Subject: Furniture dolly for removals and home use

Hello,

We supply removal crews and hardware stores, and we need a low furniture dolly. Chests, crates and appliances are tipped onto it by hand and pushed by the load itself. We expect to sell 100,000 a year.

It must hold 400 kg, centred, when parked. Some pieces are narrow and stand only on the centre line. At walking pace it must carry 250 kg, and a steady push on smooth concrete should stay under 150 N. Crews cross door strips, and in hallways they need to go sideways as readily as forwards. The shortest pieces are 600 mm long and must rest safely on it. Polished undersides must not be marked.

The top should be no more than 150 mm off the floor, or the tipping gets too hard. One person carries the empty dolly up stairs in one hand, so keep it to 6 kg. It has to lie on a van shelf 850 x 550 mm, however the wheels happen to stand. The vans are unheated and often damp.

We can pay €15 each, ex works. Our maker does woodwork and small steel pressings. Its moulder planes strip up to 130 mm wide, and it has no welding line. Nothing else has to fit the dolly.

Please send us a proposal that can go to tooling.

Regards,
Purchasing

# The design

**Where the 400 kg goes**

400 kg is 3,924 N, or 981 N a wheel on a true floor. I set the dolly's rating at 454 kg for some margin, but work the figures at the 400 kg asked for. On a bad floor a centred load can shift towards two diagonal wheels, with 1,962 N each as the limit. I size the casters for that. A narrow piece on the centre line is the worst case for the frame, because its weight must travel sideways to the wheels.

The obvious layout is one flat deck. In 18 mm plywood, which I would want for bending since half its plies run crosswise, a 662 x 457 mm deck weighs about 3.7 kg. With a little over 2 kg of casters, bolts and covering it comes to 5.9 kg, and the wood need only take up 3 % of damp to pass 6 kg. It also uses 0.30 m² of panel, where an open frame needs 0.21 m² of strip that the maker can plane itself. I choose the frame: two rails lengthwise, with a padded board across each end. The bare middle of a rail is the carrying handle.

The boards lie on top of the rails. Halving them into each other would save 20 mm of height, but leave only half the wood at the bolts and bring the bare rails up to the furniture. Stacked, the load touches only the pads, 23 mm above the rails. The pads' inner edges are 418 mm apart, so a centred 600 mm chest has 91 mm on each.

Each caster sits under a crossing, 3 mm from the board's centre line, so the load goes almost straight down. The end board is then a beam on casters 371 mm apart, or 407 mm between the wheels when both have swung outward. With 1,962 N at its middle the moment is 981 x 203.5 = 200,000 N·mm; on a section of 116 x 20 mm that is about 26 MPa. Ordinary structural softwood has nothing left at that stress. Clear maple breaks near 100 MPa, so rails and boards are maple, 20 mm thick. The rails are 80 mm wide.

**One set of bolts for corner and caster**

Four M6 x 48 bolts pass through board, rail and caster plate at each corner, so the same clamp makes the joint and mounts the caster. They stand 73 x 44 mm apart, the usual pattern for 3 in casters, and every hole centre is at least 18 mm, three bolt diameters, from an edge. The heads lie 1 mm below the wood, under the covering, where no spanner reaches. Ribbed necks therefore bite into the board and hold them while the nuts are tightened from below.

**Wheels that go any way**

Two fixed and two swivelling wheels would steer well but not go sideways, so all four swivel. A 100 mm wheel would lift the top to 160 mm. A 50 mm wheel would raise the rolling effort by half. I take 75 mm: 92 mm of caster, 40 mm of wood and 3 mm of covering make 135 mm.

The axle trails the pivot by 18 mm. More trail would swing the wheel round more willingly, but the load rides on a ball ring of 22 mm radius. At 25 mm it would stand outside that ring and tip the fork even at rest. The wheel would also sweep past the end of the dolly.

A door strip is different. If drag reaches 0.3 of the wheel load, the force through the axle, 49.5 mm below the balls, meets their level 15 mm further back. That is 33 mm from the pivot and outside the ring. So a second, lower ring holds the fork's front up. It has 24 balls of 4 mm; the upper ring has 27 of 5 mm, which fills it.

The fork could be a U bent from strip, but legs 42 mm apart outside cannot cover a ring that measures 49 mm over its balls. A round crown with separate legs needs welding or more riveting. I draw the fork in one piece from 2.5 mm steel, with a 61 mm crown that narrows into flat legs. The steel is S355, because mild steel would yield at a door strip, and normalised, so that its strength outlasts the heat of hardening. Plate and lower race are pressed from mild steel of the same thickness. A kingpin, swaged over, joins those two, and the fork turns between them. The ball grooves are pressed in and case-hardened, because the balls would dent soft steel.

Bare rubber turning on steel would fail the push target. At a friction of 0.6, 250 kg on a 9.5 mm journal in a 75 mm wheel needs 2,452 x 0.6 x 4.75 / 37.5 = 186 N. Two acetal bushes in each hub, greased, bring this to about 31 N at a friction of 0.1. They run on a steel sleeve clamped between the legs. The sleeve is 1 mm longer than hub and flanges, so a tight axle nut cannot pinch the wheel.

**Making 400,000 casters**

The price decides that we make the casters. At this volume the dies cost little per piece, while bought casters would carry another maker's margin four times over.

- Rails and boards: crosscut from moulded strip, then drilled on a router, with recesses for the heads in the boards. Holes stay clear of the ends so the wood doesn't split. A warning is printed on the rails' bare tops, between the pads.
- Covering: 3 mm polyester felt, cut flat with a steel-rule die, which asks for one blank with notched corners.
- Plate, fork and race: blanked, pressed, pierced after forming, hardened and zinc-plated. They need sloping walls and generous bends. The fork's stronger steel springs back more, which its dies must allow for. It also cracks sooner, and the crown's edge is bent to 2 mm inside, less than the sheet's thickness; whether it draws without cracks is to be tested before the dies are finished. If it doesn't, the bend must widen, and the crown with it.
- Kingpin and axle: cold-headed, with the axle's thread rolled. Sleeve: sawn from tube.
- Wheel: hard rubber, cured in a two-part mould, with drafted recesses. Bushes: injection-moulded, with draft.
- Bought: balls, corner bolts, M6 nylon-insert nuts and staples.

**Putting it together**

The kingpin goes into the upturned plate, then greased load balls, fork, greased thrust balls and lower race. The pin's tail is swaged while the legs are still empty. Wheel, bushes and sleeve go in as one unit, followed by axle and nut.

For a pad, eight bolts are pressed into the board and the felt is laid over their heads, folded and stapled underneath. The pads drop onto the rails, the remaining flaps are stapled, and the casters go onto the bolts. Sixteen nuts, at 2 N·m beyond the drag of their nylon rings, finish the frame.

**Check against the brief**

- 400 kg parked: met by calculation in the wood on a true floor, 26 MPa at the boards' middle, where wet maple breaks near 60 MPa, or 36 MPa under a load left standing for years; how the frame takes the twist of a bad floor is to be tested. I estimate about 165 MPa in a fork on two diagonal wheels, against a yield of 355 MPa; to be tested.
- 250 kg at walking pace, and door strips: to be tested. I estimate about 130 MPa in a fork that meets a strip with a quarter of the load, but about 250 MPa if two wheels carry it all on a bad floor. Mild steel would yield there, at 235 MPa. S355 has 355 - 250 = 105 MPa, or 30 %, in hand.
- Push under 150 N: estimated at 92 N, 31 in the bushes and 61 for rolling at 2.5 % of the load; to be tested.
- Sideways travel: possible, as all four forks turn without a stop and pass the corner nuts with more than 2 mm to spare. That it starts as readily as forwards isn't shown; the effort to swing the wheels round is to be measured.
- 600 mm pieces: met by layout. A centred chest has (600 - 418) / 2 = 91 mm on each pad, 85 mm of it flat. One tipped on by hand that lands 50 mm off still has 41 mm on the far pad; with rails 100 mm longer it would miss that pad. The short rails give long pieces less footing: with all wheels trailing inward, the axles stand 510 mm apart.
- No marks: met by layout, as only felt touches an underside and no staple is in the top. Staples in the end flaps stand 0.2 mm proud, so the dolly's sides can still graze something.
- Height: met, 135 mm of the 150 mm allowed.
- Mass: met, 5.1 kg of 6 kg; the maple would have to take up some 30 % of damp to pass that.
- Shelf: met, 662 mm long on 850 mm, and 482 mm wide on 550 mm with wheels swung outward on both sides.
- Damp: the steel pieces we make are zinc-plated, the balls lie in grease and the felt doesn't rot, but the maple is bare; to be tested, and given a sealing coat if it suffers.
- €15: not costed; quotes must settle it before any die is ordered. Strip wood, our own casters, one-piece forks and shared bolts serve it.
- Maker: met for the wood, 116 mm wide at most on a 130 mm moulder, and nothing is welded. Whether its presses can draw the fork is still to be confirmed. Cold heading, rubber and plastic moulding, hardening and plating need other suppliers, still to be found.
- Ready for tooling: not yet, while the cost and these tests are open.

Some weak spots stay open. The short trail makes a reversal stiff: I estimate 110 N to swing the wheels round under 250 kg, and perhaps 200 N on a grippy floor. If that is too much for your crews, trail and ball ring must both grow. The corner nuts have no spring washers, so the clamp eases as the wood dries; the lock nuts stay on and can be drawn up again. Unless you can see to that, spring washers must be added. With the wheels trailing inward, a pad's outer edge overhangs them by 76 mm, so the empty dolly can tip if a load is first set down there. About 170 N is enough there, and 140 N at the sides, with their 61 mm. Either the casters move outward, as far as the shelf allows, and the pads shrink until no edge overhangs the wheels, or you confirm that crews can work by the warning printed on both rails: keep hold of the piece until it lies flat on both pads, with its middle between the wheels. Whether crews can do so is to be tested with a heavy piece set down on each edge.

The model that follows shows everything but the print on the rails, the grease and the ribs on the bolts' necks.

design.py (build123d, millimetres) builds the pieces and their assembly, and ends with product, the parts list, where each made piece names the folder of its shop programs.

FILE: design.py
"""Carpet-end furniture dolly, 26 x 18 in, on four double-ball-race swivel casters."""
import math

from build123d import *


# Frame
LENGTH, WIDTH = 662, 457  # over the carpet; short enough for a 600 mm chest to land off centre
CASTER_H = 92  # floor to the rails' underside
WOOD_T, EDGE_R = 20, 3
RAIL_W, BOARD_W = 80, 116
CARPET_T = 3
RAIL_L, BOARD_L = LENGTH - 2 * CARPET_T, WIDTH - 2 * CARPET_T
RAIL_Y, BOARD_X = (BOARD_L - RAIL_W) / 2, (RAIL_L - BOARD_W) / 2
BOARD_TOP = CASTER_H + 2 * WOOD_T
CASTER_X = 273

# Corner bolts: M6 ribbed-neck bolts with heads sunk under the carpet
BOLT_PITCH = (73, 44)  # along and across the rail: the usual pattern of 3 in plate casters
BOLT_D, BOLT_L, BOLT_HOLE = 6, 48, 6.6
BOLT_HEAD_D, BOLT_HEAD_H = 15, 3.5
RIBS_D, RIBS_L = BOLT_HOLE + 0.08, 8  # the ribs are 7.2 over their crests and bite 0.3 into the end board; drawn as a plain press fit
TIP_CHAMFER, HEAD_RIM = 0.6, 1
RECESS_D, RECESS_H = 16, 4.5
NUT_AF, NUT_HEX_H, NUT_H = 10, 5.2, 7  # M6 nylon-insert nuts, on corner bolts and axles alike

# Carpet
RIB_PITCH, FURROW_W, FURROW_DEPTH = 4, 1.8, 0.2
SEAM, WING = 0.5, 4
TOP_W, TOP_L = BOARD_W - 2 * EDGE_R, BOARD_L - 2 * EDGE_R  # between the folds
FLAP_W, SIDE_L = BOARD_W + 2 * CARPET_T, BOARD_L - 2 * SEAM
HEM = 20  # turned under between the rails
HEM_L = BOARD_L - 2 * RAIL_W - 2 * CARPET_T  # a slit parts each hem from the flaps beside it
STAPLE_W, STAPLE_L, STAPLE_WIRE, STAPLE_FLAT = 10.6, 16, 0.6, 1.25  # type 140
HEM_STAPLES, HEM_STAPLE_PITCH = 6, 52
FLAP_STAPLES = [(-40, -8), (-6, -29), (38, -29)]  # across the board, and down from its top
SIDE_STAPLE = (160, -14)  # along the board, and down from its top


def jog(height, *radii):
    """Radial length of a step of that height in the sheet, made of two bends."""
    return math.sqrt(height * (2 * sum(radii) - height))


# Swivel head, z = 0 at the top of the plate: two full ball rings in pressed grooves, packed with lithium grease
SHEET = 2.5
LOAD_BALL_D, LOAD_BALLS, THRUST_BALL_D, THRUST_BALLS = 5, 27, 4, 24
GROOVE = 0.55  # a groove's radius, in ball diameters
LOAD_R, THRUST_R = GROOVE * LOAD_BALL_D + SHEET / 2, GROOVE * THRUST_BALL_D + SHEET / 2  # of the grooves, in the middle of the sheet
BEND_R, BOSS_R = 3.25, 4.5  # of the bends beside the grooves, and round dish and boss, likewise
FLANK_H, TRACK_STEP = 1.1, 2.9  # depth of the grooves, and of the step in the crown that is a flank of both its grooves
BALL_PLAY, SWIVEL_PLAY = 0.02, 0.2  # at each ball, and more over the thrust balls, for the scatter of the pressed depths
LOAD_RING = 22  # the wheel's load stays inside this radius, standing and rolling
THRUST_RING = LOAD_RING - jog(TRACK_STEP, THRUST_R, LOAD_R)
PLATE_MID = -SHEET / 2
LOAD_Z = -SHEET - BALL_PLAY - LOAD_BALL_D / 2
CROWN_MID = 2 * LOAD_Z - PLATE_MID  # under the load balls
THRUST_Z = CROWN_MID + TRACK_STEP - SHEET / 2 - SWIVEL_PLAY - BALL_PLAY - THRUST_BALL_D / 2
RACE_MID = THRUST_Z - THRUST_BALL_D / 2 - BALL_PLAY - SHEET / 2  # under the thrust balls
PLATE_L, PLATE_W, PLATE_R, SLOT_L = 92, 64, 7, BOLT_HOLE + 3  # the slots take bolts 70 to 76 apart
DISH_D, DISH_H = 17, 4.5
RACE_D, CROWN_HOLE = 38, 28
PIN_D, PIN_HOLE = 8, 8.2
PIN_HEAD_D, PIN_TAIL_D, PIN_HEAD_H, PIN_EDGE_R = 14, 12, 2.8, 1

# Fork, z = 0 at the top of the plate, legs swept toward +x
TRAIL = 18  # kingpin to axle
CROWN_D, CROWN_R = 61, 4.5
CROWN_TOP = CROWN_MID + SHEET / 2 + FLANK_H
DRAW_TIP = 20  # degrees: the fork is drawn tipped, so that its round cheeks run down into flat legs that are closer than the crown is wide
WAIST_R = 5
BACK_X, BACK_SLOPE = 29.5, 70  # the crown's back is turned down as a wall, which carries the rear balls across to the legs
FORK_W, EYE_R = 42, 10
SKIRT_X, SKIRT_Z, SKIRT_R = -16, -15, 10  # where the legs' front edges leave the skirt
KNEE_X, KNEE_Z = -3, -37  # and where they turn toward the eyes
LEG_BACK, LEG_ROOT_R = 27, 3  # where their rear edges meet the back wall

# Wheel and axle
WHEEL_D, WHEEL_W = 75, 31
AXLE_Z = WHEEL_D / 2 - CASTER_H
TREAD_DROP, SHOULDER_R = 3.5, 5
MOULD_LINE_W, MOULD_LINE_H = 0.8, 0.2
RIM_D, LIP_R = 53, 1  # the mouth of the recess
HUB_D, WEB_T, WHEEL_DRAFT, WEB_R = 24, 9, 8, 3  # the web is the floor of the recess
SLEEVE_D, SLEEVE_WALL, SLEEVE_L = 9.5, 1.5, FORK_W - 2 * SHEET
BUSH_D, BUSH_BORE, BUSH_L, BUSH_LEAD = 13, SLEEVE_D + 0.3, 15, 0.5  # the room between the two bushes holds grease
BUSH_LAND = 7  # straight length of the bore, from the flange's face
BORE_D = BUSH_D - 0.1  # a light press fit, as hard rubber bears; the legs keep the bushes in
WHEEL_FLOAT = 1  # between bushes and legs
BORE_SLOPE = math.tan(math.radians(0.5))  # draft of the bush and of its seat
FLANGE_D, FLANGE_T, FLANGE_ROOT_R = 18, 1.5, 0.6
HUB_L = SLEEVE_L - WHEEL_FLOAT - 2 * FLANGE_T
AXLE_D, AXLE_L, AXLE_THREAD, AXLE_HOLE = 6, 51, 11, 6.3
AXLE_HEAD_D, AXLE_HEAD_H = 13, 3
NECK_AF, NECK_L, NECK_R, NECK_HOLE = 6.5, 2, 1.2, 6.8  # a square neck keeps the axle from turning

CASTERS = {"near left": (-1, -1, 10), "far left": (-1, 1, 15), "far right": (1, 1, 5), "near right": (1, -1, 175)}

DOWN, UPRIGHT = (Align.CENTER, Align.CENTER, Align.MAX), (Align.CENTER, Align.CENTER, Align.MIN)
RAIL_HOLES = [(s * CASTER_X + p.position.X, p.position.Y) for s in (-1, 1) for p in GridLocations(*BOLT_PITCH, 2, 2)]
BOARD_HOLES = [(x - BOARD_X, y + s * RAIL_Y) for s in (-1, 1) for x, y in RAIL_HOLES if x > 0]


def make_rail():
    """Planed strip with eased edges; z = 0 is its top."""
    with BuildPart() as rail:
        Box(RAIL_L, RAIL_W, WOOD_T, align=DOWN)
        fillet(rail.edges().filter_by(Axis.X), EDGE_R)
        with Locations(*RAIL_HOLES):
            Hole(BOLT_HOLE / 2)
    return rail.part


def make_end_board():
    """Lies across the rails, +x outward; rounded wherever the carpet folds"""
    with BuildPart() as board:
        Box(BOARD_W, BOARD_L, WOOD_T, align=DOWN)
        fillet(board.edges().filter_by(Axis.Y), EDGE_R)
        with BuildSketch(Plane.YZ) as side:
            Rectangle(BOARD_L, WOOD_T, align=(Align.CENTER, Align.MAX))
            fillet(side.vertices().group_by(Axis.Y)[-1], EDGE_R)
        extrude(amount=BOARD_W, both=True, mode=Mode.INTERSECT)
        with Locations(*BOARD_HOLES):
            CounterBoreHole(BOLT_HOLE / 2, RECESS_D / 2, RECESS_H)
    return board.part


def carpet_arch(span):
    """Section of the carpet over a board of that span, down both sides to the rails' underside."""
    with BuildSketch() as arch:
        for lift, mode in ((CARPET_T, Mode.ADD), (0, Mode.SUBTRACT)):
            with Locations((0, -2 * WOOD_T)):
                RectangleRounded(span + 2 * lift, 2 * (2 * WOOD_T + lift), EDGE_R + lift, mode=mode)
        split(bisect_by=Plane.XZ.offset(2 * WOOD_T), keep=Keep.BOTTOM)
    return arch.sketch


def make_carpet():
    """One blank of needle felt as it lies folded on its board, in the board's coordinates."""
    t, drop = CARPET_T, 2 * WOOD_T
    with BuildPart() as carpet:
        # the outer side hangs over the rails' ends; the inner one stops on the rails
        extrude(Plane.XZ * carpet_arch(BOARD_W), SIDE_L / 2, both=True)
        with Locations((-BOARD_W / 2, 0, -WOOD_T)):
            Box(BOARD_W, BOARD_L, WOOD_T, align=DOWN, mode=Mode.SUBTRACT)
        # between the rails both sides are turned under
        with Locations((0, 0, EDGE_R - WOOD_T)):
            Box(FLAP_W, BOARD_L - 2 * RAIL_W, drop, align=DOWN, mode=Mode.SUBTRACT)
        with BuildSketch(Plane.XZ):
            with Locations((0, -WOOD_T / 2)):
                RectangleRounded(FLAP_W, WOOD_T + 2 * t, EDGE_R + t)
                RectangleRounded(BOARD_W, WOOD_T, EDGE_R, mode=Mode.SUBTRACT)
            with Locations((0, -WOOD_T)):
                Rectangle(BOARD_W - 2 * HEM, WOOD_T, mode=Mode.SUBTRACT)
        extrude(amount=HEM_L / 2, both=True)
        # end flaps, with wings that close the corners
        with Locations((0, 0, t)), GridLocations(0, BOARD_L, 1, 2):
            Box(TOP_W, 2 * EDGE_R, t, align=DOWN, mode=Mode.SUBTRACT)
        extrude(Plane.YZ * carpet_arch(BOARD_L), TOP_W / 2 - SEAM, both=True)
        wing = [(FLAP_W / 2, -drop), (FLAP_W / 2, -EDGE_R), (TOP_W / 2, WING - EDGE_R), (TOP_W / 2, -EDGE_R)]
        with BuildSketch(*[Plane.XZ.offset(s * (BOARD_L + t) / 2) for s in (-1, 1)]):
            Polygon(*wing, *[(-x, z) for x, z in reversed(wing)], align=None)
        extrude(amount=t / 2, both=True)
        # furrows between the ribs, over the top and down the end flaps
        notch = [(-FURROW_W, -FURROW_DEPTH), (FURROW_W, -FURROW_DEPTH), (0, FURROW_DEPTH)]
        with BuildPart(mode=Mode.PRIVATE) as furrow:
            with BuildLine(Plane.YZ):
                FilletPolyline((-WIDTH / 2, -drop), (-WIDTH / 2, t), (WIDTH / 2, t), (WIDTH / 2, -drop), radius=EDGE_R + t)
            with BuildSketch(Plane.XY.offset(-drop)), Locations((0, -WIDTH / 2)):
                Polygon(*notch, align=None)
            sweep()
        with GridLocations(RIB_PITCH, 0, TOP_W // RIB_PITCH, 1):
            add(furrow.part, mode=Mode.SUBTRACT)
        # and along both sides: two in the fold, the others below it
        with BuildSketch(Plane.XZ):
            with Locations((TOP_W / 2, -EDGE_R)), PolarLocations(EDGE_R + t, 2, start_angle=30, angular_range=80):
                Polygon(*notch, rotation=90, align=None)
            with Locations(*[(FLAP_W / 2, -z) for z in range(RIB_PITCH, drop, RIB_PITCH)]):
                Polygon(*notch, rotation=90, align=None)
            mirror(about=Plane.YZ)
        extrude(amount=BOARD_L / 2, both=True, mode=Mode.SUBTRACT)
    return carpet.part


def pressed_disc(z, reach, *steps):
    """Sheet of even thickness, turned about z. Its middle line starts level at z, and takes steps (from r, height, first and second bend)."""
    with BuildPart() as disc:
        with BuildSketch(Plane.XZ):
            with BuildLine():
                end = Vector(0, z)
                for r, height, first, second in steps:
                    if not math.isclose(r, end.X):
                        end = Line(end, (r, end.Y)) @ 1
                    slope = math.copysign(math.degrees(math.acos(1 - abs(height) / (first + second))), height)
                    bend = JernArc(end, (1, 0), first, slope)
                    end = JernArc(bend @ 1, bend % 1, second, -slope) @ 1
                Line(end, (reach, end.Y))
            trace(line_width=SHEET)
        revolve(axis=Axis.Z)
    return disc.part


def plate_pressing():
    """The top plate before trimming: kingpin dish, the load balls' groove, and the ridge that rings it."""
    flank = jog(FLANK_H, LOAD_R, BEND_R)
    return pressed_disc(PLATE_MID - DISH_H, PLATE_L, (DISH_D / 2, DISH_H - FLANK_H, BOSS_R, BOSS_R), (LOAD_RING - flank, FLANK_H, BEND_R, LOAD_R),
                        (LOAD_RING, -FLANK_H, LOAD_R, BEND_R), (LOAD_RING + flank, FLANK_H, BEND_R, BEND_R))


def make_top_plate():
    with BuildPart() as plate:
        add(plate_pressing())
        with BuildSketch():
            RectangleRounded(PLATE_L, PLATE_W, PLATE_R)
            with GridLocations(*BOLT_PITCH, 2, 2):
                SlotOverall(SLOT_L, BOLT_HOLE, mode=Mode.SUBTRACT)
        extrude(amount=AXLE_Z, mode=Mode.INTERSECT)
        Hole(PIN_HOLE / 2)
    return plate.part


def race_pressing():
    """The lower race before trimming: a boss that seats on the plate's dish, and the thrust balls' groove."""
    boss = PLATE_MID - DISH_H - SHEET
    depth = boss - RACE_MID
    return pressed_disc(boss, RACE_D, (THRUST_RING - jog(depth, BOSS_R, THRUST_R), -depth, BOSS_R, THRUST_R), (THRUST_RING, FLANK_H, THRUST_R, BEND_R))


def make_lower_race():
    with BuildPart() as race:
        add(race_pressing())
        Cylinder(RACE_D / 2, CASTER_H, align=DOWN, mode=Mode.INTERSECT)
        Hole(PIN_HOLE / 2)
    return race.part


def horn(inset):
    """The fork's drawn form, round in front and flat at the legs: outside (0) or inside (SHEET)."""
    crease = math.degrees(math.asin((FORK_W / 2 + WAIST_R) / (CROWN_D / 2 + WAIST_R)))
    draw = Plane(Pos(0, 0, CROWN_TOP - CROWN_R) * Rot(0, DRAW_TIP, 0))
    back = Plane(Pos(BACK_X, 0, CROWN_TOP) * Rot(0, BACK_SLOPE, 0))
    with BuildPart() as form:
        with BuildSketch(draw):
            with BuildLine():
                cheeks = CenterArc((0, 0), CROWN_D / 2 - inset, crease, 360 - 2 * crease)
                for end, hand in ((0, 1), (1, -1)):
                    waist = JernArc(cheeks @ end, cheeks % end * -hand, WAIST_R + inset, hand * (90 - crease))
                    Polyline(waist @ 1, (2 * CASTER_H, (waist @ 1).Y), (2 * CASTER_H, 0))
            make_face()
        extrude(amount=CASTER_H, both=True)
        for plane in (Plane.XY.offset(CROWN_TOP), back):
            split(bisect_by=plane.offset(-inset), keep=Keep.BOTTOM)
        roof = form.faces().filter_by(lambda face: face.geom_type == GeomType.PLANE and face.normal_at().Z > 0.1)
        fillet(roof.edges().filter_by(lambda edge: edge.center().Z > -CASTER_H), CROWN_R - inset)
    return form.part


def fork_pressing():
    """The fork before trimming: its crown has the thrust balls' groove underneath, and further out the load balls' on top."""
    rim = CROWN_D / 2 - CROWN_R - 0.1  # on the flat between the load groove and the crown's rounded edge
    with BuildPart() as shell:
        add(horn(0))
        add(horn(SHEET), mode=Mode.SUBTRACT)
        Cylinder(rim, SHEET - CROWN_TOP, align=DOWN, mode=Mode.SUBTRACT)
        add(pressed_disc(CROWN_MID + TRACK_STEP - FLANK_H, rim, (THRUST_RING - jog(FLANK_H, BEND_R, THRUST_R), FLANK_H, BEND_R, THRUST_R),
                         (THRUST_RING, -TRACK_STEP, THRUST_R, LOAD_R), (LOAD_RING, FLANK_H, LOAD_R, BEND_R)))
    return shell.part


def make_fork():
    with BuildPart() as fork:
        add(fork_pressing())
        with BuildSketch(Plane.XZ):
            with BuildLine():
                eye = CenterArc((TRAIL, AXLE_Z), EYE_R, 0, -145)
                FilletPolyline((-CROWN_D, SKIRT_Z), (SKIRT_X, SKIRT_Z), (KNEE_X, KNEE_Z), eye @ 1, radius=SKIRT_R)
                FilletPolyline(eye @ 0, (LEG_BACK, SKIRT_Z), (CROWN_D, SKIRT_Z), radius=LEG_ROOT_R)
                Polyline((CROWN_D, SKIRT_Z), (CROWN_D, 0), (-CROWN_D, 0), (-CROWN_D, SKIRT_Z))
            make_face()
        extrude(amount=CROWN_D, both=True, mode=Mode.INTERSECT)
        Cylinder(CROWN_HOLE / 2, -SKIRT_Z, align=DOWN, mode=Mode.SUBTRACT)
        with BuildSketch(Plane.XZ), Locations((TRAIL, AXLE_Z)):
            RectangleRounded(NECK_HOLE, NECK_HOLE, NECK_R)
        extrude(amount=FORK_W, mode=Mode.SUBTRACT)
        with BuildSketch(Plane.XZ), Locations((TRAIL, AXLE_Z)):
            Circle(AXLE_HOLE / 2)
        extrude(amount=-FORK_W, mode=Mode.SUBTRACT)
    return fork.part


def make_kingpin():
    """Rivet as swaged through plate and lower race; z = 0 is under its head"""
    with BuildPart() as pin:
        with BuildSketch(Plane.XZ) as half:
            Polygon((0, PIN_HEAD_H), (0, -2 * SHEET - PIN_HEAD_H), (PIN_TAIL_D / 2, -2 * SHEET - PIN_HEAD_H), (PIN_TAIL_D / 2, -2 * SHEET),
                    (PIN_D / 2, -2 * SHEET), (PIN_D / 2, 0), (PIN_HEAD_D / 2, 0), (PIN_HEAD_D / 2, PIN_HEAD_H), align=None)
            rows = half.vertices().group_by(Axis.Y)
            fillet([row.sort_by(Axis.X)[-1] for row in (rows[0], rows[-1])], PIN_EDGE_R)
        revolve(axis=Axis.Z)
    return pin.part


def make_wheel():
    """Crowned wheel of hard rubber with recessed sides, about z; the mould parts at z = 0."""
    r, side, web, slope = WHEEL_D / 2, WHEEL_W / 2, WEB_T / 2, math.tan(math.radians(WHEEL_DRAFT))
    shoulder, rim, hub_end, mouth = (r - TREAD_DROP, side), (RIM_D / 2, side), (HUB_D / 2, HUB_L / 2), (BORE_D / 2, HUB_L / 2)
    roots = [(RIM_D / 2 - (side - web) * slope, web), (HUB_D / 2 + (HUB_L / 2 - web) * slope, web)]
    with BuildPart() as wheel:
        with BuildSketch(Plane.XZ) as half:
            with BuildLine():
                Polyline(shoulder, rim, *roots, hub_end, mouth, (BORE_D / 2 - HUB_L / 2 * BORE_SLOPE, 0), (r, 0), (r - MOULD_LINE_H, MOULD_LINE_W / 2))
                TangentArc((r - MOULD_LINE_H, MOULD_LINE_W / 2), shoulder, tangent=(-0.03, 1))
            make_face()
            for corners, radius in (([shoulder], SHOULDER_R), (roots, WEB_R), ([rim, hub_end, mouth], LIP_R)):
                fillet([half.vertices().sort_by_distance(c)[0] for c in corners], radius)
        revolve(axis=Axis.Z)
        mirror(about=Plane.XY)
    return wheel.part


def bush_bore():
    """Straight at the flange, so that the wheel bears at both ends of its hub; the draft opens inward from there."""
    depth = BUSH_L + FLANGE_T - BUSH_LAND
    with BuildPart() as bore, Locations((0, 0, FLANGE_T - BUSH_LAND)):
        Cylinder(BUSH_BORE / 2, BUSH_LAND, align=UPRIGHT)
        Cone(BUSH_BORE / 2 + depth * BORE_SLOPE, BUSH_BORE / 2, depth, align=DOWN)
    return bore.part


def make_wheel_bush():
    """Flanged plain bearing, one in each end of the hub; z = 0 is under its flange"""
    with BuildPart() as bush:
        Cone(BUSH_D / 2 - BUSH_L * BORE_SLOPE, BUSH_D / 2, BUSH_L, align=DOWN)
        chamfer(bush.edges().sort_by(Axis.Z)[0], BUSH_LEAD)
        Cylinder(FLANGE_D / 2, FLANGE_T, align=UPRIGHT)
        fillet(bush.edges().filter_by(GeomType.CIRCLE).group_by(Axis.Z)[-2].sort_by(SortBy.RADIUS)[0], FLANGE_ROOT_R)
        add(bush_bore(), mode=Mode.SUBTRACT)
    return bush.part


def make_sleeve():
    """The wheel's journal, clamped between the legs"""
    with BuildPart() as sleeve:
        Cylinder(SLEEVE_D / 2, SLEEVE_L)
        Hole(SLEEVE_D / 2 - SLEEVE_WALL)
    return sleeve.part


def domed_head(d, height):
    with BuildPart() as head:
        with BuildSketch(Plane.XZ):
            with BuildLine():
                Polyline((0, height), (0, 0), (d / 2, 0), (d / 2, HEAD_RIM))
                TangentArc((0, height), (d / 2, HEAD_RIM), tangent=(1, 0))
            make_face()
        revolve(axis=Axis.Z)
    return head.part


def make_axle():
    """M6 bolt with a plain domed head; z = 0 is under the head."""
    with BuildPart() as axle:
        Cylinder(AXLE_D / 2, AXLE_L, align=DOWN)
        chamfer(axle.edges().sort_by(Axis.Z)[0], TIP_CHAMFER)
        with BuildSketch():
            RectangleRounded(NECK_AF, NECK_AF, NECK_R)
        extrude(amount=-NECK_L)
        add(domed_head(AXLE_HEAD_D, AXLE_HEAD_H))
    return axle.part


def make_corner_bolt():
    with BuildPart() as bolt:
        Cylinder(BOLT_D / 2, BOLT_L, align=DOWN)
        chamfer(bolt.edges().sort_by(Axis.Z)[0], TIP_CHAMFER)
        Cylinder(RIBS_D / 2, RIBS_L, align=DOWN)
        add(domed_head(BOLT_HEAD_D, BOLT_HEAD_H))
    return bolt.part


def make_nut():
    """M6 lock nut: a hexagon, and the collar that holds its nylon ring."""
    with BuildPart() as nut:
        with BuildSketch():
            RegularPolygon(NUT_AF / 2, 6, major_radius=False)
        extrude(amount=NUT_HEX_H)
        with BuildPart(mode=Mode.INTERSECT) as corners:
            Cylinder(NUT_AF / 2 + 1, NUT_HEX_H, align=UPRIGHT)
            chamfer(corners.edges().filter_by(GeomType.CIRCLE), 1)
        Cylinder(NUT_AF / 2 - 0.3, NUT_H, align=UPRIGHT)
        fillet(nut.edges().sort_by(Axis.Z)[-1], 0.7)
        Hole(BOLT_D / 2)
    return nut.part


def make_ball(d):
    with BuildPart() as ball:
        Sphere(d / 2)
    return ball.part


def make_staple():
    """Crown along x with its top at z = 0, legs down."""
    with BuildPart() as staple:
        Box(STAPLE_W, STAPLE_FLAT, STAPLE_L, align=DOWN)
        with Locations((0, 0, -STAPLE_WIRE)):
            Box(STAPLE_W - 2 * STAPLE_WIRE, STAPLE_FLAT, STAPLE_L, align=DOWN, mode=Mode.SUBTRACT)
    return staple.part


def copies(name, group, count=1):
    """The names of the group-th set of count copies."""
    return [f"{name}-{group * count + k + 1}" for k in range(count)]


if __name__ == "__main__":
    rail, board, carpet, staple = make_rail(), make_end_board(), make_carpet(), make_staple()
    plate, fork, race, kingpin = make_top_plate(), make_fork(), make_lower_race(), make_kingpin()
    wheel, bush, sleeve, axle = make_wheel(), make_wheel_bush(), make_sleeve(), make_axle()
    bolt, nut, load_ball, thrust_ball = make_corner_bolt(), make_nut(), make_ball(LOAD_BALL_D), make_ball(THRUST_BALL_D)

    pads = [Rot(0, 0, turn) * Pos(BOARD_X, 0, BOARD_TOP) for turn in (180, 0)]

    mounts = [Pos(sx * CASTER_X, sy * RAIL_Y, CASTER_H) for sx, sy, _ in CASTERS.values()]
    swivels = [mount * Rot(0, 0, swing) for mount, (_, _, swing) in zip(mounts, CASTERS.values())]
    hubs = [swivel * Pos(TRAIL, 0, AXLE_Z) * Rot(90, 0, 0) for swivel in swivels]
    bolt_holes = [mount * hole for mount in mounts for hole in GridLocations(*BOLT_PITCH, 2, 2)]

    # Staples, each by the plane of its crown: in the hems, over the rails and in the end flaps;
    # the last two hold the flaps on the rails' ends and lie sunk in the pile
    proud, sunk = CARPET_T + STAPLE_WIRE / 3, CARPET_T - STAPLE_WIRE / 3
    side_y, side_z = SIDE_STAPLE

    staple_planes = [
        *[Plane(p.position + (0, 0, -WOOD_T - proud), (0, 1, 0), (0, 0, -1)) for p in GridLocations(BOARD_W - HEM, HEM_STAPLE_PITCH, 2, HEM_STAPLES)],
        *[Plane((-BOARD_W / 2 - proud, s * side_y, side_z), (0, 1, 0), (-1, 0, 0)) for s in (-1, 1)],
        *[Plane((x, s * (BOARD_L / 2 + proud), z), (1, 0, 0), (0, s, 0)) for s in (-1, 1) for x, z in FLAP_STAPLES],
        *[Plane((BOARD_W / 2 + sunk, s * RAIL_Y, -1.5 * WOOD_T), (0, 1, 0), (1, 0, 0)) for s in (-1, 1)],
    ]
    staples = [pad * plane.location for pad in pads for plane in staple_planes]

    assembly = Compound(children=[
        *[Pos(0, s * RAIL_Y, CASTER_H + WOOD_T) * rail for s in (-1, 1)],  # Rail
        *[pad * board for pad in pads],  # End board
        *[pad * carpet for pad in pads],  # Carpet
        *[place * staple for place in staples],  # Staple
        *[hole * Pos(0, 0, 2 * WOOD_T - RECESS_H) * bolt for hole in bolt_holes],  # Corner bolt
        *[hole * Pos(0, 0, -SHEET) * Rot(180, 0, 0) * nut for hole in bolt_holes],  # Corner nut
        *[mount * plate for mount in mounts],  # Top plate
        *[mount * Pos(0, 0, -DISH_H) * kingpin for mount in mounts],  # Kingpin
        *[mount * race for mount in mounts],  # Lower race
        *[mount * Pos(0, 0, LOAD_Z) * p * load_ball for mount in mounts for p in PolarLocations(LOAD_RING, LOAD_BALLS)],  # Load ball
        *[mount * Pos(0, 0, THRUST_Z) * p * thrust_ball for mount in mounts for p in PolarLocations(THRUST_RING, THRUST_BALLS)],  # Thrust ball
        *[swivel * fork for swivel in swivels],  # Fork
        *[hub * wheel for hub in hubs],  # Wheel
        *[hub * Rot(flip, 0, 0) * Pos(0, 0, HUB_L / 2) * bush for hub in hubs for flip in (0, 180)],  # Wheel bush
        *[hub * sleeve for hub in hubs],  # Sleeve
        *[hub * Pos(0, 0, FORK_W / 2) * axle for hub in hubs],  # Axle
        *[hub * Pos(0, 0, -FORK_W / 2) * Rot(180, 0, 0) * nut for hub in hubs],  # Axle nut
    ])

    UP, UNDER = [0, 0, 1], [0, 0, -1]

    def laying(balls, travel):
        """Steps that fill a greased groove of the upturned caster, every third ball at a time."""
        return [{"put": balls[i::3], "from": UNDER, "travel": travel} for i in range(3)]

    bodies, joints, joins, order = {"frame": []}, [], [], []
    for k, (name, mount, hub) in enumerate(zip(CASTERS, mounts, hubs)):
        n, head_side, bushes = k + 1, Plane(hub).z_dir, copies("Wheel bush", k, 2)
        bodies[f"{name} fork"] = [f"Fork-{n}", f"Sleeve-{n}", f"Axle-{n}", f"Axle nut-{n}"]
        bodies[f"{name} wheel"] = [f"Wheel-{n}", *bushes]
        joints += [{"name": f"{name} swivel", "type": "hinge", "on": "frame", "moves": f"{name} fork", "at": mount.position, "axis": UP},
                   {"name": f"{name} roll", "type": "hinge", "on": f"{name} fork", "moves": f"{name} wheel", "at": hub.position, "axis": head_side}]
        joins += [[f"Kingpin-{n}", f"Lower race-{n}", "stake"], *[[b, f"Wheel-{n}", "press"] for b in bushes]]
        joins += [[b, f"End board-{k // 2 + 1}", "press"] for b in copies("Corner bolt", k, 4)]
        order += [{"group": f"{name} hub", "steps": [
                      {"put": [f"Wheel-{n}"]},
                      {"put": bushes[:1], "from": head_side, "travel": 20},
                      {"put": bushes[1:], "from": -head_side, "travel": 20},
                      {"put": [f"Sleeve-{n}"], "from": head_side, "travel": 45}]},  # greased
                  {"group": f"{name} caster", "steps": [
                      {"put": [f"Kingpin-{n}"]},
                      {"put": [f"Top plate-{n}"], "from": UNDER, "travel": 20},
                      *laying(copies("Load ball", k, LOAD_BALLS), 20),
                      {"put": [f"Fork-{n}"], "from": UNDER, "travel": 30},
                      *laying(copies("Thrust ball", k, THRUST_BALLS), 70),
                      {"put": [f"Lower race-{n}"], "from": UNDER, "travel": 70},  # then the kingpin is swaged, between the empty legs
                      {"put": [f"@{name} hub"], "from": UNDER, "travel": 60},
                      {"put": [f"Axle-{n}"], "from": head_side, "travel": 60},
                      {"put": [f"Axle nut-{n}"], "from": -head_side, "travel": 15}]}]

    def stapling(pad, first, last):
        """Steps that drive these staples of a pad, one for each way that they go in."""
        ways = {}
        for i in range(pad * len(staple_planes) + first, pad * len(staple_planes) + last):
            ways.setdefault(tuple(round(v) for v in Plane(staples[i]).z_dir), []).append(f"Staple-{i + 1}")
        return [{"put": names, "from": way, "travel": 20} for way, names in ways.items()]

    before_rails = 2 * HEM_STAPLES + 2
    for k, name in enumerate(("left pad", "right pad")):
        order += [{"group": name, "steps": [
            {"put": copies("End board", k)},
            {"put": copies("Corner bolt", k, 8), "from": UP, "travel": 55},
            {"put": copies("Carpet", k), "from": UP, "travel": 50},  # laid on flat and folded round the board, not slid on folded
            *stapling(k, 0, before_rails)]}]
    order += [{"put": ["Rail-1", "Rail-2"]}, {"put": ["@left pad"], "from": UP, "travel": 50}, {"put": ["@right pad"], "from": UP, "travel": 50},
              *stapling(0, before_rails, len(staple_planes)), *stapling(1, before_rails, len(staple_planes)),
              *[{"put": [f"@{name} caster"], "from": UNDER, "travel": 30} for name in CASTERS],
              {"put": copies("Corner nut", 0, len(bolt_holes)), "from": UNDER, "travel": 10}]

    def trailing(angle):
        return {f"{name} swivel": angle - swing for name, (_, _, swing) in CASTERS.items()}

    RATING = 4450  # newtons: 454 kg
    product = {
        "name": "Furniture dolly",
        "yearly": 100000,
        "pieces": {
            "Rail": {"folder": "rail", "material": "maple", "finish": "maple"},  # the warning is printed on its top, between the pads
            "End board": {"folder": "end_board", "material": "maple", "finish": "maple"},
            "Carpet": {"folder": "carpet", "material": "felt", "finish": "#7e7d83 felt"},  # ribbed needle-punched polyester carpet
            "Top plate": {"folder": "top_plate", "material": "mild steel S235", "finish": "zinc steel"},
            "Fork": {"folder": "fork", "material": "structural steel S355J2+N", "finish": "zinc steel"},  # mild steel would yield at a door strip
            "Lower race": {"folder": "lower_race", "material": "mild steel S235", "finish": "zinc steel"},
            "Kingpin": {"folder": "kingpin", "material": "cold-heading steel C10C", "finish": "zinc steel", "set": True},
            "Wheel": {"folder": "wheel", "material": "rubber", "finish": "#2e2928 rubber"},  # hard rubber of about 75 Shore D
            "Wheel bush": {"folder": "wheel_bush", "material": "acetal (POM)", "finish": "black plastic"},
            "Sleeve": {"folder": "sleeve", "material": "mild steel S235", "finish": "zinc steel"},
            "Axle": {"folder": "axle", "material": "cold-heading steel C10C", "finish": "zinc steel",
                     "threads": [{"male": True, "d": AXLE_D, "pitch": 1, "from": [0, 0, AXLE_THREAD - AXLE_L], "to": [0, 0, -AXLE_L]}]},
            "Axle nut": {"bought": "ISO7040 M6"},
            "Corner nut": {"bought": "ISO7040 M6"},  # 2 Nm; it stays on when the wood shrinks, and can be drawn up again
            "Corner bolt": {"bought": f"ribbed-neck carriage bolt M{BOLT_D}x{BOLT_L}", "material": "steel", "finish": "zinc steel", "grams": 14,
                            "threads": [{"male": True, "d": BOLT_D, "pitch": 1, "from": [0, 0, -RIBS_L], "to": [0, 0, -BOLT_L]}]},
            "Load ball": {"bought": f"BALL {LOAD_BALL_D}"},
            "Thrust ball": {"bought": f"BALL {THRUST_BALL_D}"},
            "Staple": {"bought": f"galvanised flat-wire staple {STAPLE_W} x {STAPLE_L}", "material": "steel", "finish": "zinc steel", "grams": 0.24},
        },
        "bodies": bodies,
        "joins": joins,  # swaged kingpins, pressed bushes and the bolts' ribbed necks
        "joints": joints,  # all turn without end
        "rolls": {"along": [1, 0, 0], "wheels": [[f"{name} roll", f"Wheel-{k + 1}"] for k, name in enumerate(CASTERS)]},
        "order": order,
        "show": [{"move": trailing(0), "seconds": 1}, {"move": {"roll": -250}, "seconds": 1.8},
                 {"move": trailing(180), "seconds": 1.4}, {"move": {"roll": 0}, "seconds": 1.8}],
        "carries": [{"on": ["Carpet-1", "Carpet-2"], "newtons": RATING}],
        "spec": {"size": [LENGTH, WIDTH, BOARD_TOP + CARPET_T], "grams": 5100},
    }
